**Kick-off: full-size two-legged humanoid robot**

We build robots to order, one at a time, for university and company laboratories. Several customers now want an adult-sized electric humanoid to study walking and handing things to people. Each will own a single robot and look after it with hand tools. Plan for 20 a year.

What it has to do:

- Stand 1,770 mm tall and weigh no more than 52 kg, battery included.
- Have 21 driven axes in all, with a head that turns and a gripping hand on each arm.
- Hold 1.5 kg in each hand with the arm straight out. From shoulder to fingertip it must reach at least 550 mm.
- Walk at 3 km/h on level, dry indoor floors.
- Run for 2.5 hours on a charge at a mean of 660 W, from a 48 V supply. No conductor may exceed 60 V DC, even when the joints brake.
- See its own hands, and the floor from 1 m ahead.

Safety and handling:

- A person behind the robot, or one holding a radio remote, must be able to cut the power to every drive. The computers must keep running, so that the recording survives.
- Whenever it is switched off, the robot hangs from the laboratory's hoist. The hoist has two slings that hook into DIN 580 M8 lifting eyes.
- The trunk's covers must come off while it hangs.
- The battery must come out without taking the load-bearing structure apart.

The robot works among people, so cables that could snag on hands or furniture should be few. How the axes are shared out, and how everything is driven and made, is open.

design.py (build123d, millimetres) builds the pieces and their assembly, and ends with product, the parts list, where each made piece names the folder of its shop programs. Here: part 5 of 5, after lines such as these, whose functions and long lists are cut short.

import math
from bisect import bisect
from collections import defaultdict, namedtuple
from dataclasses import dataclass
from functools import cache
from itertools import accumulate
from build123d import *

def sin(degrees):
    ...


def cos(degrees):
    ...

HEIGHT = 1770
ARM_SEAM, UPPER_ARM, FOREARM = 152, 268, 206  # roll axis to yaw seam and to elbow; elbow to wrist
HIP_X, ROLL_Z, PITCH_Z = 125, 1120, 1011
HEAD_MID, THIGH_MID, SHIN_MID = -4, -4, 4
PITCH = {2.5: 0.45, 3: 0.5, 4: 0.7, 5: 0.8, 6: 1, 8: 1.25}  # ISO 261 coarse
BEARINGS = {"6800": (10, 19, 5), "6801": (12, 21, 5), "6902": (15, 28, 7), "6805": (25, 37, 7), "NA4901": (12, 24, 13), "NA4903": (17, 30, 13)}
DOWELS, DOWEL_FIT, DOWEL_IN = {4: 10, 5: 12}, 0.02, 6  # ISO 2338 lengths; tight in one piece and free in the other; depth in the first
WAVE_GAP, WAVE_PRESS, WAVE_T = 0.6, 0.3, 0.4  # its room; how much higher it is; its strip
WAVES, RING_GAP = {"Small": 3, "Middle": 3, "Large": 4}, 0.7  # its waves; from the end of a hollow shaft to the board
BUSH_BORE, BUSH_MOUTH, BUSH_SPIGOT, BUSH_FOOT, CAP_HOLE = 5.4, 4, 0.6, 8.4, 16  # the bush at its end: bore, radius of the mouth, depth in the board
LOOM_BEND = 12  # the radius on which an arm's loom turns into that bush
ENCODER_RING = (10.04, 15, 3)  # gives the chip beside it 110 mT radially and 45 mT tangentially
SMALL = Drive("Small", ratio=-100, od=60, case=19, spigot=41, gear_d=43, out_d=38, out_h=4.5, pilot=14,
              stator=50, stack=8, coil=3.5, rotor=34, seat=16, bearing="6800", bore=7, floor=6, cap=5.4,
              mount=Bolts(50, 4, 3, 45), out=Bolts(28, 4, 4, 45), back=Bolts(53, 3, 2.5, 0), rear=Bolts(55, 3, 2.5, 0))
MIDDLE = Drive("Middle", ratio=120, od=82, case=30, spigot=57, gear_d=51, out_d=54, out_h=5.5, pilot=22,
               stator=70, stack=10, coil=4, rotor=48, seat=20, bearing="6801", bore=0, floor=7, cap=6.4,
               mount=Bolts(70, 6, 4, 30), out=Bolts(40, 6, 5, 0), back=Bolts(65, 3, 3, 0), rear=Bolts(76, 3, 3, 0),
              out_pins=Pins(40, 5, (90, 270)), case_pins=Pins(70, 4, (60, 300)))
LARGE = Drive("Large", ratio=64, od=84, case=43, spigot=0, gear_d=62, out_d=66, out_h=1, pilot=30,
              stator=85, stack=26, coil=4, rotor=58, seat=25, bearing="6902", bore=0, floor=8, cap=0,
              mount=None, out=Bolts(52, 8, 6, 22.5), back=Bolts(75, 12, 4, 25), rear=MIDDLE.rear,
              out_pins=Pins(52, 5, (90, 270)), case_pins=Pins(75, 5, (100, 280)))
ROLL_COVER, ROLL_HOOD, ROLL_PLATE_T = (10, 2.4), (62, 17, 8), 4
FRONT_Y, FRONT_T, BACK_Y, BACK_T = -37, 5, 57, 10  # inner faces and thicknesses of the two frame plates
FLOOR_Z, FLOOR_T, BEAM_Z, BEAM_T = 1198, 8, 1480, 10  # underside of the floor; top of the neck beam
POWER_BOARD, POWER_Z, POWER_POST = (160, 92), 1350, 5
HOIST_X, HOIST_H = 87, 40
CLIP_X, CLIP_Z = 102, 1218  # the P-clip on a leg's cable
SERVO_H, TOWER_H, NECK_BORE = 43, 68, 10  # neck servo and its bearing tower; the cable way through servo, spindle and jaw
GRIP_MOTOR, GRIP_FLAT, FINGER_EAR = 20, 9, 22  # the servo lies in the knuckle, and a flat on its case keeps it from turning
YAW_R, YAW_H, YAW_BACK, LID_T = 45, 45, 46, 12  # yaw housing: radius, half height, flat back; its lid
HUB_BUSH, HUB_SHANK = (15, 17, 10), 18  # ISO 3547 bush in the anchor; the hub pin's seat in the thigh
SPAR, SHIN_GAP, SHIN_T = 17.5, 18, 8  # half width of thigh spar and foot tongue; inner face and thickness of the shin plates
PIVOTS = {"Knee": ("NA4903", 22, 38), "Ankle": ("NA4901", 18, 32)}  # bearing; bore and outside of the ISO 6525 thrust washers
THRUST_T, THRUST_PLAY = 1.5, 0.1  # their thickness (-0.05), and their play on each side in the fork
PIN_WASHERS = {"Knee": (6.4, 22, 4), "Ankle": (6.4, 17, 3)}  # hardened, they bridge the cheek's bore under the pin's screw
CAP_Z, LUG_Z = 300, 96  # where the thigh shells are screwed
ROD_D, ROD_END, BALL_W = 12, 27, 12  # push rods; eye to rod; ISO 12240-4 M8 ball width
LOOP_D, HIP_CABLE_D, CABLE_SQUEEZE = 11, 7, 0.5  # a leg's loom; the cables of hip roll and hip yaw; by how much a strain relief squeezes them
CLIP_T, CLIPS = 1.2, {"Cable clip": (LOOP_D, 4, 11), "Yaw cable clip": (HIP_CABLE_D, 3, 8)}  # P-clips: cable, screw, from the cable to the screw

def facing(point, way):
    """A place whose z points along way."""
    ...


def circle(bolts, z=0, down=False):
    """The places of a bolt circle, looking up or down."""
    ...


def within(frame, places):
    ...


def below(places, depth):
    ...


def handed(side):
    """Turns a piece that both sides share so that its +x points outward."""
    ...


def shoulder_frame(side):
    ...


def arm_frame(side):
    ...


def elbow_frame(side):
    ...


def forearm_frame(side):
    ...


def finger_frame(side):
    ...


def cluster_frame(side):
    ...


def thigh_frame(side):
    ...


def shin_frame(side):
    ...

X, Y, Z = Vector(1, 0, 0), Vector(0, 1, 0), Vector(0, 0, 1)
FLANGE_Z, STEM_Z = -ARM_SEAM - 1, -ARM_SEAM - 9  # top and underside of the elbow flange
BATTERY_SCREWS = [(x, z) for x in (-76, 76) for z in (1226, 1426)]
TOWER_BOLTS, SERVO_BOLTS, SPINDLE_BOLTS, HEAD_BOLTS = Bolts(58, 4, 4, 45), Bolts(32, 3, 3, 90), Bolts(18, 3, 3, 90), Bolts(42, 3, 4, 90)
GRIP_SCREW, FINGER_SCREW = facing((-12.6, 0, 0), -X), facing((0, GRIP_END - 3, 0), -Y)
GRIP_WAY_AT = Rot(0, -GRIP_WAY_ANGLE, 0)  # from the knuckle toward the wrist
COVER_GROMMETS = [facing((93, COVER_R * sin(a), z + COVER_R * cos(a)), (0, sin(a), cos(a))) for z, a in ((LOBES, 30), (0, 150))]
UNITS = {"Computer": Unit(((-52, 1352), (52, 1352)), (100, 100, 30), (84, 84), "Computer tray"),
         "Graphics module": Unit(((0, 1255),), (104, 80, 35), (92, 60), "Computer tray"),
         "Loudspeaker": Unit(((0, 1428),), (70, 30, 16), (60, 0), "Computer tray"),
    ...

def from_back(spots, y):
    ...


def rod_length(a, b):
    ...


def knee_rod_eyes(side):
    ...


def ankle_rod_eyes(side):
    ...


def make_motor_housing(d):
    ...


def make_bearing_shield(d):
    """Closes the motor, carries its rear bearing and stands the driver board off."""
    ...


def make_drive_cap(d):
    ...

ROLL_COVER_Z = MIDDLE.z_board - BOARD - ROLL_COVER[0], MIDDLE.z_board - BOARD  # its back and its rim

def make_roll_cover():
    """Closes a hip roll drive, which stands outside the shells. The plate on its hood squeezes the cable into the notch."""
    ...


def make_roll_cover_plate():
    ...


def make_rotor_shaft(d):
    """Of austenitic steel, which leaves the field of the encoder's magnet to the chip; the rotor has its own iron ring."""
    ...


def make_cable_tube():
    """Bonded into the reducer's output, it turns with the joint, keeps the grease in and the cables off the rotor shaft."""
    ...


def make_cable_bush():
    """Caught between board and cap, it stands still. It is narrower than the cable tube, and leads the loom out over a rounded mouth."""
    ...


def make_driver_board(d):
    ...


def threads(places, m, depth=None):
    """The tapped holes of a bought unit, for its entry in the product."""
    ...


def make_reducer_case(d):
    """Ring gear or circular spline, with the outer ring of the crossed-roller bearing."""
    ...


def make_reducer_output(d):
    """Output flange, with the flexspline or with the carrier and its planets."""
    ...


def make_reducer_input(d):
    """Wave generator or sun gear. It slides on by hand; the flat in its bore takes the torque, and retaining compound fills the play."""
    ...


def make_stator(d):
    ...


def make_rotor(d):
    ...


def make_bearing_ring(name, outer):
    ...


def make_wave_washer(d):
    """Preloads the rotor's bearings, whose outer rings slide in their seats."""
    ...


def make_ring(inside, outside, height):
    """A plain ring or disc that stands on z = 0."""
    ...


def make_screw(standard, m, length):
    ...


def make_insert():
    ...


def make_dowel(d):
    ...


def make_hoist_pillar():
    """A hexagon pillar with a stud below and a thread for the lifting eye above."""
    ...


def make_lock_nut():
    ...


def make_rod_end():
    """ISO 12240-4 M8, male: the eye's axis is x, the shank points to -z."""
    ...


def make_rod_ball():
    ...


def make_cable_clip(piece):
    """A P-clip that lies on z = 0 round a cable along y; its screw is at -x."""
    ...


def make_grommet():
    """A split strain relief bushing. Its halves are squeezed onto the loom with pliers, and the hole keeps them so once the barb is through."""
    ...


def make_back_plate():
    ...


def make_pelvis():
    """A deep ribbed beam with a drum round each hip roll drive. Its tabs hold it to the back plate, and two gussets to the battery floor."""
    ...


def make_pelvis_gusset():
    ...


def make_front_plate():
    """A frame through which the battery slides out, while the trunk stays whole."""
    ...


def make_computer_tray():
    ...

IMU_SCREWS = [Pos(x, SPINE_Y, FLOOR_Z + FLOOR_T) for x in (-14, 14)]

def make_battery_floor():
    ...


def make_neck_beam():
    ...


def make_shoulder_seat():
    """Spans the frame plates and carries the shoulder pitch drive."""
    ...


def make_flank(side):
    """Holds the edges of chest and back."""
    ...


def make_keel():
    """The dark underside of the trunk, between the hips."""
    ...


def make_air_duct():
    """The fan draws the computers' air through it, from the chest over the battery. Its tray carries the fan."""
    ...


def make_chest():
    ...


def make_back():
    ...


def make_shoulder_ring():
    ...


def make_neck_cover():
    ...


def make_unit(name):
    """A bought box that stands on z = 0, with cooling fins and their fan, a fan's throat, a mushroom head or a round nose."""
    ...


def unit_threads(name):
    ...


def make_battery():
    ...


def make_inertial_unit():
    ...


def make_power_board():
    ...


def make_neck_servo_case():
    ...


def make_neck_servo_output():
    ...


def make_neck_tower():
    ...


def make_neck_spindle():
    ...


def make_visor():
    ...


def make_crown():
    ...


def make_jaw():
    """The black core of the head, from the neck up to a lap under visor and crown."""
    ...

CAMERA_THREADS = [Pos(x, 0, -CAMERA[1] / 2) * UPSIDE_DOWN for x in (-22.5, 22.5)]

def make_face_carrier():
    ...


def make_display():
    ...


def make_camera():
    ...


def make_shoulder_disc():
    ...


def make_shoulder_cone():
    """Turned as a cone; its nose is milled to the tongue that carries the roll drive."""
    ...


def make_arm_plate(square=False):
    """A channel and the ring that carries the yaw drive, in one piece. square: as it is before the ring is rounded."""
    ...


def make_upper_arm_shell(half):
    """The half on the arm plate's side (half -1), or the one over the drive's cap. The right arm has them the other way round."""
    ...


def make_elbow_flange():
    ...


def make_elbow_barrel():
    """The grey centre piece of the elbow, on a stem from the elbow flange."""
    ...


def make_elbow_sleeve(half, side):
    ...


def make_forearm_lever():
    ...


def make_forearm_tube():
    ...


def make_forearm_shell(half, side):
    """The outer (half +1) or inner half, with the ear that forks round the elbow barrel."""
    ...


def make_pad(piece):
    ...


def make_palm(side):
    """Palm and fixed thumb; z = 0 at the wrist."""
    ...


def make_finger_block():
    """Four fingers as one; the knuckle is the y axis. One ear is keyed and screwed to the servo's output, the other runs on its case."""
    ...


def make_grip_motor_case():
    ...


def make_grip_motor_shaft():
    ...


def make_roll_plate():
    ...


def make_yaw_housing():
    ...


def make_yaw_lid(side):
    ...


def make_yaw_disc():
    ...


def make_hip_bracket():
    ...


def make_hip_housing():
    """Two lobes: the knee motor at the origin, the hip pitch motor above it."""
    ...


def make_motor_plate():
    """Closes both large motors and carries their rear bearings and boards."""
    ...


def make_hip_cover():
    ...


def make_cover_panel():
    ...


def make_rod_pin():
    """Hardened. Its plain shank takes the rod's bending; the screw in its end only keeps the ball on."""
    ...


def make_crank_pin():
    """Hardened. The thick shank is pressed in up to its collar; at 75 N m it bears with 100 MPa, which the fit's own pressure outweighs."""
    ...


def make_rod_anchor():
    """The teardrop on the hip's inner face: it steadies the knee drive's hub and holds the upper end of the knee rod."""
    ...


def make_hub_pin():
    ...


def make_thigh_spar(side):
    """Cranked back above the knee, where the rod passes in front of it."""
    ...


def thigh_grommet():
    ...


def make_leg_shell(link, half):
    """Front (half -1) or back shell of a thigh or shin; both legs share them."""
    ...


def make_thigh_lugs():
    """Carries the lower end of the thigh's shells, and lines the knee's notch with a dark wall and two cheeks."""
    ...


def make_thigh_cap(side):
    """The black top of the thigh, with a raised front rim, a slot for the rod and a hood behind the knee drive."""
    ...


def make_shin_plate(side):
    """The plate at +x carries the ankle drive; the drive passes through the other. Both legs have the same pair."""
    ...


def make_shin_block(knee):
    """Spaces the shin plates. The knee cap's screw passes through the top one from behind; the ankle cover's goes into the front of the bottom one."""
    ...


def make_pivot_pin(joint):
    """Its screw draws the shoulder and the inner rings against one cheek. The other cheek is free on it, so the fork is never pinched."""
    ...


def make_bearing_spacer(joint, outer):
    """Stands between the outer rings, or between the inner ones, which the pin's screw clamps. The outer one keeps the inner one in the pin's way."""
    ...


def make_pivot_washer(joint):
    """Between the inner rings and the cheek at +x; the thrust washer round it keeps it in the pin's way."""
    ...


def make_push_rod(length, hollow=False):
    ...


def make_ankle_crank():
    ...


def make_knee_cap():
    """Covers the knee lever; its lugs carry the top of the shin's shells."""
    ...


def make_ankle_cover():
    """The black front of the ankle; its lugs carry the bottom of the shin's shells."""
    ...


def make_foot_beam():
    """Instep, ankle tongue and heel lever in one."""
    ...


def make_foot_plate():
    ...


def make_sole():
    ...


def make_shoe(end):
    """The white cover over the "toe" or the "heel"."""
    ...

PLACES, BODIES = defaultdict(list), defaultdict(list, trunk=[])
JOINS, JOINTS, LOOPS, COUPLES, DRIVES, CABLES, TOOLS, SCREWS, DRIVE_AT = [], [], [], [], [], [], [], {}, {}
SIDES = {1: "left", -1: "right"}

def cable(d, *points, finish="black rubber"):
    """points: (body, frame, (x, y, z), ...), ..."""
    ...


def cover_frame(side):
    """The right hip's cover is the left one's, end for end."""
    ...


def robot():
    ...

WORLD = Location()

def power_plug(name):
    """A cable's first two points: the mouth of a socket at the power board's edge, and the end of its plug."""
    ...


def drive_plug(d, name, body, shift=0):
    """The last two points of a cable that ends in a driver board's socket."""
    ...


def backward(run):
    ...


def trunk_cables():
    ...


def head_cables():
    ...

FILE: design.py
def arm_cables(side):
    """One loom runs down the arm, and a short branch leads to each drive's socket."""
    name, d = SIDES[side], SMALL
    cone, upper, elbow, forearm = (f"{name} {link}" for link in ("shoulder", "upper arm", "elbow link", "forearm"))
    s, u, e, f = shoulder_frame(side), *(frame(side) * handed(side) for frame in (arm_frame, elbow_frame, forearm_frame))
    pitch, mouth = DRIVE_AT[f"{name} shoulder pitch"], d.z_end + BUSH_MOUTH - 0.5
    bend = [(LOOM_BEND * (sin(a) - 1), 0, mouth - LOOM_BEND * cos(a)) for a in (0, 30, 60, 90)]
    into_bore = lambda joint, body: (body, DRIVE_AT[f"{name} {joint}"], *bend, (0, 0, d.z_shield), (0, 0, d.z_rear), (0, 0, 0))
    pitch_splice, yaw_splice, elbow_splice, wrist_plug = (-45, 0, d.socket[2]), (-26, 18, -70), (-30, 0, -235), (3, 0, -210)
    cable(4, ("trunk", WORLD, *power_plug(f"{name} arm"), (side * 70, 77, 1420), (side * 90, 79, 1418), (side * 103, 69, 1409)),
          ("trunk", pitch, pitch_splice, (-36, 0, -57.5), (-28, 0, -62.5), (-20, 0, -65.2)), into_bore("shoulder pitch", "trunk"),
          (cone, s, (0, 0, -56), (0, 0.5, -46), (0, 4, -39), (0, 12, -37), (1, 21, -35.5), (17, 30, -28.5), (30, 35, -16), (34, 38, -6)),
          drive_plug(d, f"{name} shoulder roll", cone, 3))
    cable(3, ("trunk", pitch, pitch_splice), drive_plug(d, f"{name} shoulder pitch", "trunk"))
    cable(4, backward(drive_plug(d, f"{name} shoulder roll", cone, -3)),
          (upper, u, (7, 37, -42), (16, 26, -56), (16, 5, -60), (0, -10, -62), (-20, -2, -66), yaw_splice, (-14, 33, -72), (-1.5, 25, -74.5)),
          into_bore("arm yaw", upper), (elbow, e, (0, 0, STEM_Z), (0, 0, -186), (-8, 0, -208), (-14, 0, -223), (-19, 0, -232.5), (-25, 0, -234.8),
                                        elbow_splice, (-32.6, 0, -237.4)), drive_plug(d, f"{name} elbow", elbow))
    cable(3, (upper, u, yaw_splice, (-22, 30, -77), (-12, 37, -84), (-3, 35, -87)), drive_plug(d, f"{name} arm yaw", upper))
    cable(3, (elbow, e, elbow_splice, (-35.5, 0, -240), (-38.5, 2, -251), (-39, 3, -UPPER_ARM)),
          (forearm, f, (-39, 0, -25), (-37, 9, -42), (-29, 17, -54), (-19, 17, -51), (-12, 10, -42), (-4, 5.5, -43), (0, 4.8, -54), (0, 4.8, -70),
           (0, 4.8, -125), (0, 4.8, -174), (4.6, 2, -192), (4.6, 0, -202), wrist_plug))
    cable(1, (forearm, f, wrist_plug), (forearm, finger_frame(side) * GRIP_WAY_AT, *((0, 0, z) for z in (52, 30, GRIP_MOTOR / 2))),
          finish="orange plastic")  # the grip servo's own flat lead, with four cores


def leg_cables(side):
    name = SIDES[side]
    yaw, cluster, thigh, shin = (f"{name} {link}" for link in ("yaw housing", "hip cluster", "thigh", "shin"))
    out = lambda *points: [(side * x, y, z) for x, y, z in points]
    c, t = cluster_frame(side), thigh_frame(side)
    upper, lower = within(cover_frame(side), COVER_GROMMETS)[::side]
    inward, clip = ((0, 0, 16), (0, 0, 2), (0, 0, -8)), BACK_Y + BACK_T + CLIP_T + LOOP_D / 2
    notch, yaw_clip_y = ROLL_COVER_Z[1] - (HIP_CABLE_D - CABLE_SQUEEZE) / 2, YAW_BACK + CLIP_T + HIP_CABLE_D / 2
    cable(HIP_CABLE_D, ("trunk", WORLD, *power_plug(f"{name} hip roll"),
                        *out((98, 78, 1321), (93, 85, 1280), (92, 85, 1245), (95, 86, 1223), (98, 92, 1210), (101, 105, 1204), (103, 119, 1200))),
          ("trunk", DRIVE_AT[f"{name} hip roll"], *((-ROLL_HOOD[0] + x, 0, notch) for x in (-7, 0, ROLL_HOOD[2]))),
          drive_plug(MIDDLE, f"{name} hip roll", "trunk"))
    cable(HIP_CABLE_D, ("trunk", WORLD, *power_plug(f"{name} hip yaw"),
                        *out((108, 73, 1337), (115, 54, 1312), (116, 24, 1290), (116, 10, 1268), (116, 24, 1246), (117, 44, 1228))),
          (yaw, Pos(side * HIP_X, 0, ROLL_Z), *((0, yaw_clip_y, YAW_H + z) for z in (27, 11, 0)), (0, 45, 35)), drive_plug(MIDDLE, f"{name} hip yaw", yaw))
    cable(6, ("trunk", WORLD, *power_plug(f"{name} ankle"), *out((102, 80, 1345), (106, 82, 1325))))  # joins the leg's loom
    cable(LOOP_D, ("trunk", WORLD, *power_plug(f"{name} leg"),
                   *out((104, 82, 1355), (106, 82, 1325), (104, 77, 1285), (CLIP_X, clip, CLIP_Z + 22), (CLIP_X, clip, CLIP_Z + 6), (CLIP_X, clip, CLIP_Z - 6),
                        (107, 75, 1198), (126, 76, 1184), (166, 70, 1172))),
          (yaw, WORLD, *out((181, 30, 1164), (186, -18, 1165), (206, -50, 1162), (232, -60, 1130))), (cluster, WORLD, *out((226, -28, 1096))),
          (cluster, upper, *inward), (cluster, c, *out((98, 13, 134), (101, 8, 100), (101, 3, 50), (101, 0, -8))))
    cable(6, (cluster, c, *out((101, 3, 45), (95, 1, 66))), drive_plug(LARGE, f"{name} hip pitch", cluster))
    cable(6, (cluster, c, *out((101, 0, -8), (103, -2, -30), (100, -1, -41), (94, 0, -42))), drive_plug(LARGE, f"{name} knee", cluster))
    cable(LOOP_D, (cluster, c, *out((101, 0, -8), (98, 11, -26))), (cluster, lower, *inward[::-1]), (cluster, WORLD, *out((227, 170, 862))),
          (thigh, t, *out((88, 144, 338), (40, 132, 318))),
          (thigh, t * thigh_grommet(), (0, 0, 20), *inward[1:]))
    cable(6, (thigh, t * thigh_grommet(), inward[2]),
          (thigh, t, (-10, 54, 306), (-26, 44, 270), (-34, 24, 220), (-35, 0, 140), (-35, THIGH_MID, LUG_Z), (-35, THIGH_MID, 60), (-35, 0, 12)),
          (shin, shin_frame(side), (-35, SHIN_MID, -24), (-35, SHIN_MID, -54), (-36, SHIN_MID, -68), (-46, 2, -78)),
          drive_plug(MIDDLE, f"{name} ankle", shin))


def harness():
    trunk_cables()
    head_cables()
    for side in SIDES:
        arm_cables(side)
        leg_cables(side)


# ---------------------------------------------------------------- what each piece is
WHITE, BLACK, ANODISED, SILVER, BRIGHT = "#dfe6ea paint", "black paint", "#1b1d22 anodised", "#98a2ad anodised", "aluminium"
HARD, SOFT, SHAFT, AUSTENITIC = "aluminium 7075-T6", "aluminium 6061-T6", "alloy steel 42CrMo4", "stainless steel 303"
MADE = {
    "Small motor housing": (SOFT, BRIGHT), "Small bearing shield": (SOFT, BRIGHT), "Small drive cap": (SOFT, BRIGHT),
    "Middle motor housing": (SOFT, ANODISED), "Middle bearing shield": (SOFT, ANODISED), "Middle drive cap": (SOFT, ANODISED),
    "Small rotor shaft": (AUSTENITIC, "steel"), "Middle rotor shaft": (AUSTENITIC, "steel"), "Large rotor shaft": (AUSTENITIC, "steel"),
    "Cable tube": ("stainless steel 304", "steel"), "Pelvis": (HARD, ANODISED), "Pelvis gusset": (SOFT, ANODISED), "Air duct": ("PETG", "black plastic"),
    "Rod pin": (SHAFT, "steel"), "Crank pin": (SHAFT, "steel"), "Cable bush": ("acetal (POM)", "white plastic"),
    "Roll drive cover": (SOFT, ANODISED), "Finger pad": ("rubber NBR", "#c9d0d4 rubber"), "Thumb pad": ("rubber NBR", "#c9d0d4 rubber"),
    "Arm driver board": ("FR4", "black plastic"), "Leg driver board": ("FR4", "black plastic"), "Power board": ("FR4", "green plastic"),
    "Back plate": (HARD, ANODISED), "Front plate": (SOFT, ANODISED), "Battery floor": (SOFT, BRIGHT), "Neck beam": (SOFT, BRIGHT),
    "Shoulder seat": (HARD, BRIGHT), "Keel": ("resin", BLACK), "Chest": ("ABS", WHITE), "Back": ("ABS", WHITE), "Shoulder ring": ("ABS", BLACK),
    "Neck cover": ("resin", BLACK), "Neck tower": (SOFT, BRIGHT), "Neck spindle": (HARD, BRIGHT), "Visor": ("resin", "#3a3f48 tinted plastic"),
    "Crown": ("resin", "#3a3f48 tinted plastic"), "Jaw": ("ABS", BLACK), "Face carrier": ("ABS", "black plastic"), "Shoulder disc": (HARD, BRIGHT),
    "Shoulder cone": (SOFT, SILVER), "Arm plate": (HARD, BRIGHT), "Elbow flange": (HARD, BRIGHT),
    "Elbow barrel": (SOFT, SILVER), "Forearm lever": (HARD, BRIGHT), "Forearm tube": ("aluminium 6063-T6", BRIGHT), "Finger block": ("ABS", WHITE),
    "Roll plate": (SOFT, ANODISED), "Yaw housing": (SOFT, ANODISED), "Yaw disc": (HARD, ANODISED), "Hip bracket": (HARD, ANODISED),
    "Hip housing": (HARD, ANODISED), "Motor plate": (SOFT, BRIGHT), "Hip cover": (SOFT, "#39424f anodised"),
    "Cover panel": ("acrylic", "#1b1d22 plastic"), "Rod anchor": (HARD, ANODISED), "Hub pin": (SHAFT, "blackened steel"),
    "Thigh lugs": ("resin", "black plastic"), "Ankle crank": (HARD, BRIGHT), "Knee cap": ("resin", BLACK), "Ankle cover": ("resin", BLACK),
    "Foot beam": (HARD, ANODISED), "Foot plate": (HARD, BRIGHT), "Sole": ("rubber NR", "black rubber"), "Upper arm shell A": ("resin", WHITE),
    "Upper arm shell B": ("resin", WHITE), "Flank left": ("PETG", "black plastic"), "Elbow sleeve front left": ("resin", WHITE),
    "Elbow sleeve back left": ("resin", WHITE), "Forearm shell outer left": ("resin", WHITE), "Forearm shell inner left": ("resin", WHITE),
    "Palm left": ("ABS", WHITE), "Yaw lid left": ("resin", BLACK), "Thigh spar left": (HARD, ANODISED), "Thigh cap left": ("resin", BLACK),
    "Flank right": ("PETG", "black plastic"), "Elbow sleeve front right": ("resin", WHITE), "Elbow sleeve back right": ("resin", WHITE),
    "Forearm shell outer right": ("resin", WHITE), "Forearm shell inner right": ("resin", WHITE), "Palm right": ("ABS", WHITE),
    "Yaw lid right": ("resin", BLACK), "Thigh spar right": (HARD, ANODISED), "Thigh cap right": ("resin", BLACK), "Thigh shell front": ("ABS", WHITE),
    "Thigh shell back": ("ABS", WHITE), "Shin shell front": ("ABS", WHITE), "Shin shell back": ("ABS", WHITE), "Knee block": (SOFT, ANODISED),
    "Shin block": (SOFT, ANODISED), "Shin drive plate": (HARD, ANODISED), "Shin plate": (HARD, ANODISED), "Knee pin": (SHAFT, "blackened steel"),
    "Knee outer spacer": (SOFT, BRIGHT), "Knee inner spacer": (SOFT, BRIGHT), "Knee rod": (SHAFT, "blackened steel"),
    "Ankle pin": (SHAFT, "blackened steel"), "Ankle outer spacer": (SOFT, BRIGHT), "Ankle inner spacer": (SOFT, BRIGHT),
    "Ankle rod": (HARD, ANODISED), "Rod spacer": (SHAFT, "blackened steel"), "Toe cover": ("resin", WHITE), "Heel cover": ("resin", WHITE),
    "Roll cover plate": (SOFT, ANODISED), "Computer tray": (SOFT, ANODISED),
}


def bought(name, grams, finish, **more):
    return {"bought": name, "grams": grams, "finish": finish, **more}


def bought_pieces():
    # Screws are class 10.9, the M8 one through the knee's rod end 12.9; all that go into metal take medium threadlocker. Listed by size alone
    pieces = {name: {"bought": entry[3], "finish": "blackened steel"} for name, entry in SCREWS.items()}
    for d, reducer, grams, frameless, motor_grams in (
            (SMALL, "flat strain wave reducer size 17, 100:1, with sealed crossed-roller bearing and output encoder", (160, 85, 25),
             "frameless motor 50 x 8, 48 V 0.27 N m 5 A", (55, 30)),
            (MIDDLE, "compound planetary reducer 82, 120:1, with sealed crossed-roller bearing (C0 16 kN, 450 N m tilting) and output encoder",
             (470, 290, 9), "frameless motor 70 x 10, 48 V 0.74 N m 7 A", (150, 80)),
            (LARGE, "compound planetary reducer 84, 64:1, with sealed crossed-roller bearing and output encoder", (760, 640, 11),
             "frameless motor 85 x 26, 48 V 2.8 N m 17 A", (470, 230))):
        case = threads(circle(d.mount), d.mount.m) if d.mount else []
        pieces |= {f"{d.name} reducer case": bought(reducer, grams[0], "blackened steel", threads=case),
                   f"{d.name} reducer output": bought(reducer, grams[1], "steel", threads=threads(circle(d.out, d.out_h), d.out.m)),
                   f"{d.name} reducer input": bought(reducer, grams[2], "steel"),
                   f"{d.name} stator": bought(frameless, motor_grams[0], "copper"), f"{d.name} rotor": bought(frameless, motor_grams[1], "steel"),
                   f"{d.name} wave washer": bought(f"wave washer for a {d.race} bearing seat, {WAVES[d.name]} waves, strip {WAVE_T}",
                                                   round(d.race / 80, 2), "steel", material="spring steel", flexible=True)}
    needles = {"NA4901": {"outer": 21, "inner": 8}, "NA4903": {"outer": 27, "inner": 13}}  # grams; C0 is 10 and 14 kN
    pieces |= {f"Bearing {name} {ring}": bought(f"sealed needle bearing {name}-2RS", needles[name][ring], "steel") if name in needles
               else {"bought": f"BEARING {name}"} for name in BEARINGS for ring in ("outer", "inner")}
    pieces |= {f"Dowel {d}x{length}": {"bought": f"ISO2338 {d}x{length}"} for d, length in DOWELS.items()}
    for name, what, grams, finish in (
            ("Computer", "quad-core computer 12 V 25 W with heat sink, fan and CAN cards", 400, "aluminium"),
            ("Graphics module", "embedded GPU module 12 V 30 W with heat sink and fan", 435, "aluminium"),
            ("Loudspeaker", "loudspeaker module 5 V 3 W", 40, "black plastic"),
            ("Contactor", "two-pole DC contactor 48 V 100 A with precharge, coil 12 V", 190, "black plastic"),
            ("Converter", "DC converter 48 V to 12 V 120 W, current-limited", 110, "aluminium"),
            ("Stop button", "emergency stop button 12 V 3 A, mushroom 40, two break contacts", 70, "red plastic"),
            ("Radio stop", "radio emergency stop receiver 12 V with safety relay", 40, "black plastic"),
            ("Brake resistor", "aluminium-housed resistor 3.3 ohm 50 W with 120 C thermostat, break contact", 35, "aluminium"),
            ("Fan", "fan 60 x 15, 12 V 2 W", 40, "black plastic"), ("Power switch", "latching push switch 16 in a holder, 60 V 1 A", 20, "aluminium"),
            ("Charging socket", "charging socket 16 in a holder, 60 V 10 A", 20, "black plastic")):
        pieces[name] = bought(what, grams, finish, threads=[] if UNITS[name].host == "Back plate" else threads(unit_threads(name), 3))
    servo = "hollow-shaft geared servo actuator 40, 48 V 4 N m"
    gearmotor = "geared servo actuator 20 with encoder, driver and flat lead with a keyed plug, 48 V 2 N m"
    pack = "lithium-ion battery 13S7P 21700, 48 V 35 Ah 1.65 kWh, with protection, charge port, on-off input, 40 A fuse, 7.5 A fused outlet and thermistor"
    rod_end = "rod end ISO 12240-4 M8 male"
    return pieces | {
        "Battery": bought(pack, 7600, "#30343a plastic", threads=threads(from_back(BATTERY_SCREWS, BACK_Y), 5)),
        "Inertial unit": bought("inertial sensor module 3.3 V", 25, "orange plastic", threads=threads(below(IMU_SCREWS, FLOOR_T), 3)),
        "Depth camera": bought("wide-angle colour and depth camera 5 V 3 W, 100 x 80 degrees", 72, "aluminium", threads=threads(CAMERA_THREADS, 3)),
        "Display": bought("curved OLED display 5 V 2 W", 15, "black plastic"), "Microphone": bought("microphone capsule 5 V", 1, "aluminium"),
        "Neck servo case": bought(servo, 130, "black plastic", threads=threads(circle(SERVO_BOLTS, 0, down=True), 3)),
        "Neck servo output": bought(servo, 25, "steel", threads=threads(circle(SPINDLE_BOLTS, SERVO_H), 3)),
        "Grip motor case": bought(gearmotor, 60, WHITE, threads=threads([facing((-GRIP_FLAT, 0, 0), -X)], 3)),
        "Grip motor shaft": bought(gearmotor, 7, "aluminium", threads=threads(below([FINGER_SCREW], 3), 3)),
        "Rod end eye": bought(rod_end, 25, "blackened steel", material="steel C45",
                              threads=[{"male": True, "d": 8, "pitch": PITCH[8], "from": [0, 0, -17], "to": [0, 0, -42]}]),
        "Rod end ball": bought(rod_end, 8, "steel", material="bearing steel 100Cr6"),
        "Lock nut M8": {"bought": "ISO4035 M8", "finish": "blackened steel"}, "Insert M3": {"bought": "INSERT M3x4"},
        "Encoder magnet": bought("diametric NdFeB disc magnet 6 x 3", 0.6, "chrome"),
        "Encoder ring": bought("diametric NdFeB ring magnet 10 x 15 x 3", 2.2, "steel"),
        "Grommet": bought("split strain relief bushing, hole 19, for a cable of 11", 2, "black plastic", material="PA6"),
        "Board spacer": bought("spacer 3.2 x 6 x 5", 1, "white plastic", material="PA6"),
        "Hoist pillar": bought("hexagon pillar M8 x 40, male-female", 42, "blackened steel", material="steel C45",
                               threads=[*threads([Pos(0, 0, HOIST_H)], 8),
                                        {"male": True, "d": 8, "pitch": PITCH[8], "from": [0, 0, 0], "to": [0, 0, -BEAM_T]}]),
        "Hub bush": bought("PTFE-lined steel bush ISO 3547 15 x 17 x 10", 4, "steel"),
        "Rod pin washer": bought("washer ISO 7093 M5", 1.5, "blackened steel"),
        **{name: bought(f"P-clip {d} x 10 for M{m}", 1, "black plastic", material="PA6") for name, (d, m, _) in CLIPS.items()},
        "Knee washer": bought("support washer 17 x 21 x 2", 2, "steel"), "Ankle washer": bought("support washer 12 x 17 x 2", 2, "steel"),
        "Knee thrust washer": bought("PTFE-lined steel thrust washer ISO 6525 22 x 38 x 1.5", 8, "steel"),
        "Ankle thrust washer": bought("PTFE-lined steel thrust washer ISO 6525 18 x 32 x 1.5", 6, "steel"),
        "Knee pin washer": bought("hardened washer 6.4 x 22 x 4, 350 HV", 11, "blackened steel"),
        "Ankle pin washer": bought("hardened washer DIN 6340 6.4 x 17 x 3", 4.6, "blackened steel")}


def copies(name, piece):
    return [place * piece for place in PLACES[name]]


if __name__ == "__main__":
    order = robot()
    harness()
    assembly = Compound(children=[
        *copies("Small motor housing", make_motor_housing(SMALL)),  # Small motor housing
        *copies("Small bearing shield", make_bearing_shield(SMALL)),  # Small bearing shield
        *copies("Small drive cap", make_drive_cap(SMALL)),  # Small drive cap
        *copies("Middle motor housing", make_motor_housing(MIDDLE)),  # Middle motor housing
        *copies("Middle bearing shield", make_bearing_shield(MIDDLE)),  # Middle bearing shield
        *copies("Middle drive cap", make_drive_cap(MIDDLE)),  # Middle drive cap
        *copies("Small rotor shaft", make_rotor_shaft(SMALL)),  # Small rotor shaft
        *copies("Middle rotor shaft", make_rotor_shaft(MIDDLE)),  # Middle rotor shaft
        *copies("Large rotor shaft", make_rotor_shaft(LARGE)),  # Large rotor shaft
        *copies("Cable tube", make_cable_tube()),  # Cable tube
        *copies("Cable bush", make_cable_bush()),  # Cable bush
        *copies("Roll drive cover", make_roll_cover()),  # Roll drive cover
        *copies("Roll cover plate", make_roll_cover_plate()),  # Roll cover plate
        *copies("Arm driver board", make_driver_board(SMALL)),  # Arm driver board
        *copies("Leg driver board", make_driver_board(MIDDLE)),  # Leg driver board
        *copies("Power board", make_power_board()),  # Power board
        *copies("Back plate", make_back_plate()),  # Back plate
        *copies("Pelvis", make_pelvis()),  # Pelvis
        *copies("Pelvis gusset", make_pelvis_gusset()),  # Pelvis gusset
        *copies("Air duct", make_air_duct()),  # Air duct
        *copies("Front plate", make_front_plate()),  # Front plate
        *copies("Computer tray", make_computer_tray()),  # Computer tray
        *copies("Battery floor", make_battery_floor()),  # Battery floor
        *copies("Neck beam", make_neck_beam()),  # Neck beam

        *copies("Shoulder seat", make_shoulder_seat()),  # Shoulder seat
        *copies("Keel", make_keel()),  # Keel
        *copies("Chest", make_chest()),  # Chest
        *copies("Back", make_back()),  # Back
        *copies("Shoulder ring", make_shoulder_ring()),  # Shoulder ring
        *copies("Neck cover", make_neck_cover()),  # Neck cover
        *copies("Neck tower", make_neck_tower()),  # Neck tower
        *copies("Neck spindle", make_neck_spindle()),  # Neck spindle
        *copies("Visor", make_visor()),  # Visor
        *copies("Crown", make_crown()),  # Crown
        *copies("Jaw", make_jaw()),  # Jaw
        *copies("Face carrier", make_face_carrier()),  # Face carrier
        *copies("Shoulder disc", make_shoulder_disc()),  # Shoulder disc
        *copies("Shoulder cone", make_shoulder_cone()),  # Shoulder cone
        *copies("Arm plate", make_arm_plate()),  # Arm plate
        *copies("Elbow flange", make_elbow_flange()),  # Elbow flange
        *copies("Elbow barrel", make_elbow_barrel()),  # Elbow barrel
        *copies("Forearm lever", make_forearm_lever()),  # Forearm lever
        *copies("Forearm tube", make_forearm_tube()),  # Forearm tube
        *copies("Finger block", make_finger_block()),  # Finger block
        *copies("Finger pad", make_pad("Finger pad")),  # Finger pad
        *copies("Thumb pad", make_pad("Thumb pad")),  # Thumb pad
        *copies("Roll plate", make_roll_plate()),  # Roll plate
        *copies("Yaw housing", make_yaw_housing()),  # Yaw housing
        *copies("Yaw disc", make_yaw_disc()),  # Yaw disc
        *copies("Hip bracket", make_hip_bracket()),  # Hip bracket
        *copies("Hip housing", make_hip_housing()),  # Hip housing
        *copies("Motor plate", make_motor_plate()),  # Motor plate
        *copies("Hip cover", make_hip_cover()),  # Hip cover
        *copies("Cover panel", make_cover_panel()),  # Cover panel
        *copies("Rod anchor", make_rod_anchor()),  # Rod anchor
        *copies("Hub pin", make_hub_pin()),  # Hub pin
        *copies("Rod pin", make_rod_pin()),  # Rod pin
        *copies("Crank pin", make_crank_pin()),  # Crank pin
        *copies("Thigh lugs", make_thigh_lugs()),  # Thigh lugs
        *copies("Ankle crank", make_ankle_crank()),  # Ankle crank
        *copies("Knee cap", make_knee_cap()),  # Knee cap
        *copies("Ankle cover", make_ankle_cover()),  # Ankle cover
        *copies("Foot beam", make_foot_beam()),  # Foot beam
        *copies("Foot plate", make_foot_plate()),  # Foot plate
        *copies("Sole", make_sole()),  # Sole
        *copies("Upper arm shell A", make_upper_arm_shell(-1)),  # Upper arm shell A
        *copies("Upper arm shell B", make_upper_arm_shell(1)),  # Upper arm shell B
        *copies("Flank left", make_flank(1)),  # Flank left
        *copies("Elbow sleeve front left", make_elbow_sleeve(-1, 1)),  # Elbow sleeve front left
        *copies("Elbow sleeve back left", make_elbow_sleeve(1, 1)),  # Elbow sleeve back left
        *copies("Forearm shell outer left", make_forearm_shell(1, 1)),  # Forearm shell outer left
        *copies("Forearm shell inner left", make_forearm_shell(-1, 1)),  # Forearm shell inner left
        *copies("Palm left", make_palm(1)),  # Palm left
        *copies("Yaw lid left", make_yaw_lid(1)),  # Yaw lid left
        *copies("Thigh spar left", make_thigh_spar(1)),  # Thigh spar left
        *copies("Thigh cap left", make_thigh_cap(1)),  # Thigh cap left
        *copies("Flank right", make_flank(-1)),  # Flank right
        *copies("Elbow sleeve front right", make_elbow_sleeve(-1, -1)),  # Elbow sleeve front right
        *copies("Elbow sleeve back right", make_elbow_sleeve(1, -1)),  # Elbow sleeve back right
        *copies("Forearm shell outer right", make_forearm_shell(1, -1)),  # Forearm shell outer right
        *copies("Forearm shell inner right", make_forearm_shell(-1, -1)),  # Forearm shell inner right
        *copies("Palm right", make_palm(-1)),  # Palm right
        *copies("Yaw lid right", make_yaw_lid(-1)),  # Yaw lid right
        *copies("Thigh spar right", make_thigh_spar(-1)),  # Thigh spar right
        *copies("Thigh cap right", make_thigh_cap(-1)),  # Thigh cap right
        *copies("Thigh shell front", make_leg_shell("thigh", -1)),  # Thigh shell front
        *copies("Thigh shell back", make_leg_shell("thigh", 1)),  # Thigh shell back
        *copies("Shin shell front", make_leg_shell("shin", -1)),  # Shin shell front
        *copies("Shin shell back", make_leg_shell("shin", 1)),  # Shin shell back
        *copies("Knee block", make_shin_block(True)),  # Knee block
        *copies("Shin block", make_shin_block(False)),  # Shin block
        *copies("Shin drive plate", make_shin_plate(1)),  # Shin drive plate
        *copies("Shin plate", make_shin_plate(-1)),  # Shin plate
        *copies("Knee pin", make_pivot_pin("Knee")),  # Knee pin
        *copies("Knee outer spacer", make_bearing_spacer("Knee", True)),  # Knee outer spacer
        *copies("Knee inner spacer", make_bearing_spacer("Knee", False)),  # Knee inner spacer
        *copies("Knee rod", make_push_rod(rod_length(*knee_rod_eyes(1)), hollow=True)),  # Knee rod
        *copies("Ankle pin", make_pivot_pin("Ankle")),  # Ankle pin
        *copies("Ankle outer spacer", make_bearing_spacer("Ankle", True)),  # Ankle outer spacer
        *copies("Ankle inner spacer", make_bearing_spacer("Ankle", False)),  # Ankle inner spacer
        *copies("Ankle rod", make_push_rod(rod_length(*ankle_rod_eyes(1)))),  # Ankle rod
        *copies("Rod spacer", make_ring(8.2, 12, SHIN_GAP - BALL_W / 2)),  # Rod spacer
        *copies("Toe cover", make_shoe("toe")),  # Toe cover
        *copies("Heel cover", make_shoe("heel")),  # Heel cover
        *copies("Small reducer case", make_reducer_case(SMALL)),  # Small reducer case
        *copies("Small reducer output", make_reducer_output(SMALL)),  # Small reducer output
        *copies("Small reducer input", make_reducer_input(SMALL)),  # Small reducer input
        *copies("Small stator", make_stator(SMALL)),  # Small stator
        *copies("Small rotor", make_rotor(SMALL)),  # Small rotor
        *copies("Middle reducer case", make_reducer_case(MIDDLE)),  # Middle reducer case
        *copies("Middle reducer output", make_reducer_output(MIDDLE)),  # Middle reducer output
        *copies("Middle reducer input", make_reducer_input(MIDDLE)),  # Middle reducer input
        *copies("Middle stator", make_stator(MIDDLE)),  # Middle stator
        *copies("Middle rotor", make_rotor(MIDDLE)),  # Middle rotor
        *copies("Large reducer case", make_reducer_case(LARGE)),  # Large reducer case
        *copies("Large reducer output", make_reducer_output(LARGE)),  # Large reducer output
        *copies("Large reducer input", make_reducer_input(LARGE)),  # Large reducer input
        *copies("Large stator", make_stator(LARGE)),  # Large stator
        *copies("Large rotor", make_rotor(LARGE)),  # Large rotor
        *copies("Small wave washer", make_wave_washer(SMALL)),  # Small wave washer
        *copies("Middle wave washer", make_wave_washer(MIDDLE)),  # Middle wave washer
        *copies("Large wave washer", make_wave_washer(LARGE)),  # Large wave washer
        *copies("Bearing 6800 outer", make_bearing_ring("6800", True)),  # Bearing 6800 outer
        *copies("Bearing 6800 inner", make_bearing_ring("6800", False)),  # Bearing 6800 inner
        *copies("Bearing 6801 outer", make_bearing_ring("6801", True)),  # Bearing 6801 outer
        *copies("Bearing 6801 inner", make_bearing_ring("6801", False)),  # Bearing 6801 inner
        *copies("Bearing 6902 outer", make_bearing_ring("6902", True)),  # Bearing 6902 outer
        *copies("Bearing 6902 inner", make_bearing_ring("6902", False)),  # Bearing 6902 inner
        *copies("Bearing 6805 outer", make_bearing_ring("6805", True)),  # Bearing 6805 outer
        *copies("Bearing 6805 inner", make_bearing_ring("6805", False)),  # Bearing 6805 inner
        *copies("Bearing NA4901 outer", make_bearing_ring("NA4901", True)),  # Bearing NA4901 outer
        *copies("Bearing NA4901 inner", make_bearing_ring("NA4901", False)),  # Bearing NA4901 inner
        *copies("Bearing NA4903 outer", make_bearing_ring("NA4903", True)),  # Bearing NA4903 outer
        *copies("Bearing NA4903 inner", make_bearing_ring("NA4903", False)),  # Bearing NA4903 inner
        *copies("Computer", make_unit("Computer")),  # Computer
        *copies("Graphics module", make_unit("Graphics module")),  # Graphics module
        *copies("Loudspeaker", make_unit("Loudspeaker")),  # Loudspeaker
        *copies("Contactor", make_unit("Contactor")),  # Contactor
        *copies("Converter", make_unit("Converter")),  # Converter
        *copies("Stop button", make_unit("Stop button")),  # Stop button
        *copies("Fan", make_unit("Fan")),  # Fan
        *copies("Power switch", make_unit("Power switch")),  # Power switch
        *copies("Charging socket", make_unit("Charging socket")),  # Charging socket
        *copies("Brake resistor", make_unit("Brake resistor")),  # Brake resistor
        *copies("Radio stop", make_unit("Radio stop")),  # Radio stop
        *copies("Battery", make_battery()),  # Battery
        *copies("Inertial unit", make_inertial_unit()),  # Inertial unit
        *copies("Display", make_display()),  # Display
        *copies("Neck servo case", make_neck_servo_case()),  # Neck servo case
        *copies("Neck servo output", make_neck_servo_output()),  # Neck servo output
        *copies("Grip motor case", make_grip_motor_case()),  # Grip motor case
        *copies("Grip motor shaft", make_grip_motor_shaft()),  # Grip motor shaft
        *copies("Grommet", make_grommet()),  # Grommet
        *copies("Cable clip", make_cable_clip("Cable clip")),  # Cable clip
        *copies("Yaw cable clip", make_cable_clip("Yaw cable clip")),  # Yaw cable clip
        *copies("Depth camera", make_camera()),  # Depth camera
        *copies("Microphone", make_ring(0, 9, 4)),  # Microphone
        *copies("Rod end eye", make_rod_end()),  # Rod end eye
        *copies("Rod end ball", make_rod_ball()),  # Rod end ball
        *copies("Lock nut M8", make_lock_nut()),  # Lock nut M8
        *copies("Insert M3", make_insert()),  # Insert M3
        *copies("Encoder magnet", make_ring(0, 6, 3)),  # Encoder magnet
        *copies("Encoder ring", make_ring(*ENCODER_RING)),  # Encoder ring
        *copies("Board spacer", make_ring(3.2, 6, POWER_POST)),  # Board spacer
        *copies("Hoist pillar", make_hoist_pillar()),  # Hoist pillar
        *copies("Hub bush", make_ring(*HUB_BUSH)),  # Hub bush
        *copies("Rod pin washer", make_ring(5.3, 15, 1.2)),  # Rod pin washer
        *copies("Dowel 4x10", make_dowel(4)),  # Dowel 4x10
        *copies("Dowel 5x12", make_dowel(5)),  # Dowel 5x12
        *copies("Knee thrust washer", make_ring(*PIVOTS["Knee"][1:], THRUST_T)),  # Knee thrust washer
        *copies("Ankle thrust washer", make_ring(*PIVOTS["Ankle"][1:], THRUST_T)),  # Ankle thrust washer
        *copies("Knee washer", make_pivot_washer("Knee")),  # Knee washer
        *copies("Ankle washer", make_pivot_washer("Ankle")),  # Ankle washer
        *copies("Knee pin washer", make_ring(*PIN_WASHERS["Knee"])),  # Knee pin washer
        *copies("Ankle pin washer", make_ring(*PIN_WASHERS["Ankle"])),  # Ankle pin washer
        *copies("Countersunk screw M2.5x20", make_screw("ISO10642", 2.5, 20)),  # Countersunk screw M2.5x20
        *copies("Countersunk screw M2.5x25", make_screw("ISO10642", 2.5, 25)),  # Countersunk screw M2.5x25
        *copies("Countersunk screw M3x8", make_screw("ISO10642", 3, 8)),  # Countersunk screw M3x8
        *copies("Countersunk screw M3x10", make_screw("ISO10642", 3, 10)),  # Countersunk screw M3x10
        *copies("Countersunk screw M3x14", make_screw("ISO10642", 3, 14)),  # Countersunk screw M3x14
        *copies("Countersunk screw M3x16", make_screw("ISO10642", 3, 16)),  # Countersunk screw M3x16
        *copies("Countersunk screw M3x25", make_screw("ISO10642", 3, 25)),  # Countersunk screw M3x25
        *copies("Countersunk screw M3x30", make_screw("ISO10642", 3, 30)),  # Countersunk screw M3x30
        *copies("Countersunk screw M3x35", make_screw("ISO10642", 3, 35)),  # Countersunk screw M3x35
        *copies("Countersunk screw M3x40", make_screw("ISO10642", 3, 40)),  # Countersunk screw M3x40
        *copies("Countersunk screw M4x12", make_screw("ISO10642", 4, 12)),  # Countersunk screw M4x12
        *copies("Countersunk screw M4x14", make_screw("ISO10642", 4, 14)),  # Countersunk screw M4x14
        *copies("Countersunk screw M4x20", make_screw("ISO10642", 4, 20)),  # Countersunk screw M4x20
        *copies("Countersunk screw M4x25", make_screw("ISO10642", 4, 25)),  # Countersunk screw M4x25
        *copies("Countersunk screw M4x30", make_screw("ISO10642", 4, 30)),  # Countersunk screw M4x30
        *copies("Countersunk screw M5x12", make_screw("ISO10642", 5, 12)),  # Countersunk screw M5x12
        *copies("Countersunk screw M5x14", make_screw("ISO10642", 5, 14)),  # Countersunk screw M5x14
        *copies("Countersunk screw M5x16", make_screw("ISO10642", 5, 16)),  # Countersunk screw M5x16
        *copies("Countersunk screw M5x20", make_screw("ISO10642", 5, 20)),  # Countersunk screw M5x20
        *copies("Countersunk screw M5x40", make_screw("ISO10642", 5, 40)),  # Countersunk screw M5x40
        *copies("Countersunk screw M6x20", make_screw("ISO10642", 6, 20)),  # Countersunk screw M6x20
        *copies("Countersunk screw M8x55", make_screw("ISO10642", 8, 55)),  # Countersunk screw M8x55
        *copies("Countersunk screw M8x80", make_screw("ISO10642", 8, 80)),  # Countersunk screw M8x80
        *copies("Cap screw M3x10", make_screw("ISO4762", 3, 10)),  # Cap screw M3x10
        *copies("Cap screw M3x16", make_screw("ISO4762", 3, 16)),  # Cap screw M3x16
        *copies("Cap screw M3x20", make_screw("ISO4762", 3, 20)),  # Cap screw M3x20
        *copies("Cap screw M3x30", make_screw("ISO4762", 3, 30)),  # Cap screw M3x30
        *copies("Cap screw M3x35", make_screw("ISO4762", 3, 35)),  # Cap screw M3x35
        *copies("Cap screw M4x14", make_screw("ISO4762", 4, 14)),  # Cap screw M4x14
        *copies("Cap screw M4x20", make_screw("ISO4762", 4, 20)),  # Cap screw M4x20
        *copies("Cap screw M4x45", make_screw("ISO4762", 4, 45)),  # Cap screw M4x45
        *copies("Cap screw M5x12", make_screw("ISO4762", 5, 12)),  # Cap screw M5x12
        *copies("Button screw M3x8", make_screw("ISO7380", 3, 8)),  # Button screw M3x8
        *copies("Button screw M3x12", make_screw("ISO7380", 3, 12)),  # Button screw M3x12
        *copies("Button screw M4x8", make_screw("ISO7380", 4, 8)),  # Button screw M4x8
        *copies("Button screw M4x10", make_screw("ISO7380", 4, 10)),  # Button screw M4x10
        *copies("Button screw M5x8", make_screw("ISO7380", 5, 8)),  # Button screw M5x8
        *copies("Button screw M6x12", make_screw("ISO7380", 6, 12)),  # Button screw M6x12
        *copies("Tapping screw 2.9x16", make_screw("TAPPING", 2.9, 16)),  # Tapping screw 2.9x16
        *copies("Tapping screw 2.9x19", make_screw("TAPPING", 2.9, 19)),  # Tapping screw 2.9x19
    ])

    stride = lambda a, b: {f"{a} hip pitch": 30, f"{a} knee": 50, f"{a} ankle": -14, f"{b} hip pitch": -8, f"{b} knee": 4, f"{b} ankle": -8,
                           f"{a} shoulder pitch": -18, f"{a} elbow": 20, f"{b} shoulder pitch": 24, f"{b} elbow": 35,
                           f"{a} shoulder roll": 12, f"{b} shoulder roll": 12}
    rest = {entry["joint"]: 0 for entry in DRIVES}
    product = {
        "name": "CyberOne humanoid robot",
        "yearly": 20,
        "pieces": {name: {"folder": name.lower().replace(" ", "_"), "material": material, "finish": finish}
                   for name, (material, finish) in MADE.items()} | bought_pieces(),
        "bodies": BODIES,
        # "press" on an insert: its knurl is melted into the print. It is drawn smooth
        # "glue" on a stator, rotor, magnet, dowel, spacer or cable tube is retaining compound, and on an insert it is epoxy round the knurl
        # On a reducer's input it is a medium grade, which lets go when the reducer is drawn off
        "joins": JOINS,
        "tolerances": {"together": [["Pelvis", "Back plate"]]},  # their dowel holes are reamed through both, and they stay a pair
        # The ranges are the controller's, and count from the stance; no joint has a hard stop
        "joints": JOINTS, "loops": LOOPS, "couples": COUPLES, "drives": DRIVES, "tools": TOOLS, "order": order,
        # Rails
        #   Pack, 48 V 40 A: the battery, through its own fuse and protection. The power switch and the charging socket each have a cable to it.
        #   Motor bus, 48 V, 14 A mean: pack, both poles of the contactor in series in the plus lead, power board. The minus is never switched.
        #     The controller holds each branch and the bus to its fuse's rating; for a tenth of a second a drive may take 30 A and the bus 60 A.
        #     Fuses, and the weakest contact and core behind them: pack 40 A (XT90, 40 A, 6 mm2); hip pitch and knee 15 A each (XT30, 15 A, 1.5 mm2);
        #     ankle, hip yaw and hip roll 7.5 A each (9 A, 1 mm2); brake resistor 7.5 A (XT30, 1 mm2); arm 5 A (6.5 A, 0.5 mm2); neck 2 A.
        #     Above 57 V the power board switches the brake resistor across the bus, which takes up to 1 kW from braking drives. If that switch
        #     sticks, the controller senses it and drops the contactor, and the resistor's 14 A open its fuse.
        #   Logic, 12 V 8 A: the pack's 7.5 A outlet (plus only), power board, converter, power board. It stays on when the drives are cut.
        #     Each pole of the 12 V has two contacts and two cores (6.5 A, 0.5 mm2 each), from the converter and to the computers.
        #   5 V: from the computers' USB ports. 3.3 V, and 12 V for gates, coil, radio stop and fan: made on each board from its 48 V.
        # Motors: each has its own driver board and three red phase leads, which are soldered to it.
        #   Arm: shoulder pitch, shoulder roll, arm yaw, elbow (arm driver boards, 10 A peak), then the grip servo, which has its own driver
        #     and a flat lead that is plugged in at the wrist.
        #   Leg: hip pitch, knee, ankle, on one branched loom through both loops; hip yaw and hip roll on cables of their own (leg driver boards).
        # CAN, 1 Mbit/s: each arm, leg, hip yaw and hip roll has a pair of its own to the computers, and neck, inertial unit and power board share one.
        #   Each is a line, with 120 ohm in its first and last plug. A leg runs at 1 kHz, an arm at 500 Hz.
        # Encoders: the rotor's is a chip on the driver board over a diametric magnet; the output's is in the reducer, on a flat lead to that board.
        # Stop: the button's two break contacts, the radio stop's relay and the brake resistor's thermostat lie in series with the contactor's coil,
        #   and cut all 21 drives. No brakes.
        # Plugs: sockets of one kind on the power board have the same voltage on the same pins, so no plug fits where it would do harm.
        # On the power board: neck servo (motor bus), fan, radio stop and computers (12 V), inertial unit (3.3 V), brake resistor.
        # On the computers: camera, display, microphones, loudspeaker, graphics module.
        # Every leg cable is gripped between its moving loop and its plug: by a strain relief bushing, a P-clip or the roll cover's hood.
        # Where a loom passes a bare hole in metal it wears a braided sleeve, which isn't drawn
        "cables": CABLES,
        "balances": True,
        "show": [
            {"move": stride("left", "right"), "seconds": 0.9},
            {"move": stride("right", "left"), "seconds": 1.1},
            {"move": rest | {"right shoulder roll": 12, "left hip yaw": 22, "left hip roll": 9, "right hip yaw": 10, "right hip roll": 4, "neck": -30,
                             "left shoulder roll": 22, "right shoulder pitch": 45, "right elbow": 45, "right gripper": -40}, "seconds": 1.1},
            {"move": {"right gripper": 15, "left hip yaw": 0, "left hip roll": 0, "right hip yaw": 0, "right hip roll": 0}, "seconds": 0.6},
            {"move": {"neck": 35, "left shoulder pitch": 30, "left shoulder roll": 65, "left arm yaw": 60, "left elbow": 85, "left gripper": -40,
                      "right shoulder roll": 15, "right arm yaw": -30}, "seconds": 1.2},
            {"move": {"left elbow": 45, "left gripper": 10}, "seconds": 0.5},
            {"move": rest, "seconds": 1.1}],
        "spec": {"size": [None, None, HEIGHT], "grams": 52000, "volts": 48, "watts": 660, "run_hours": 2.5},
    }
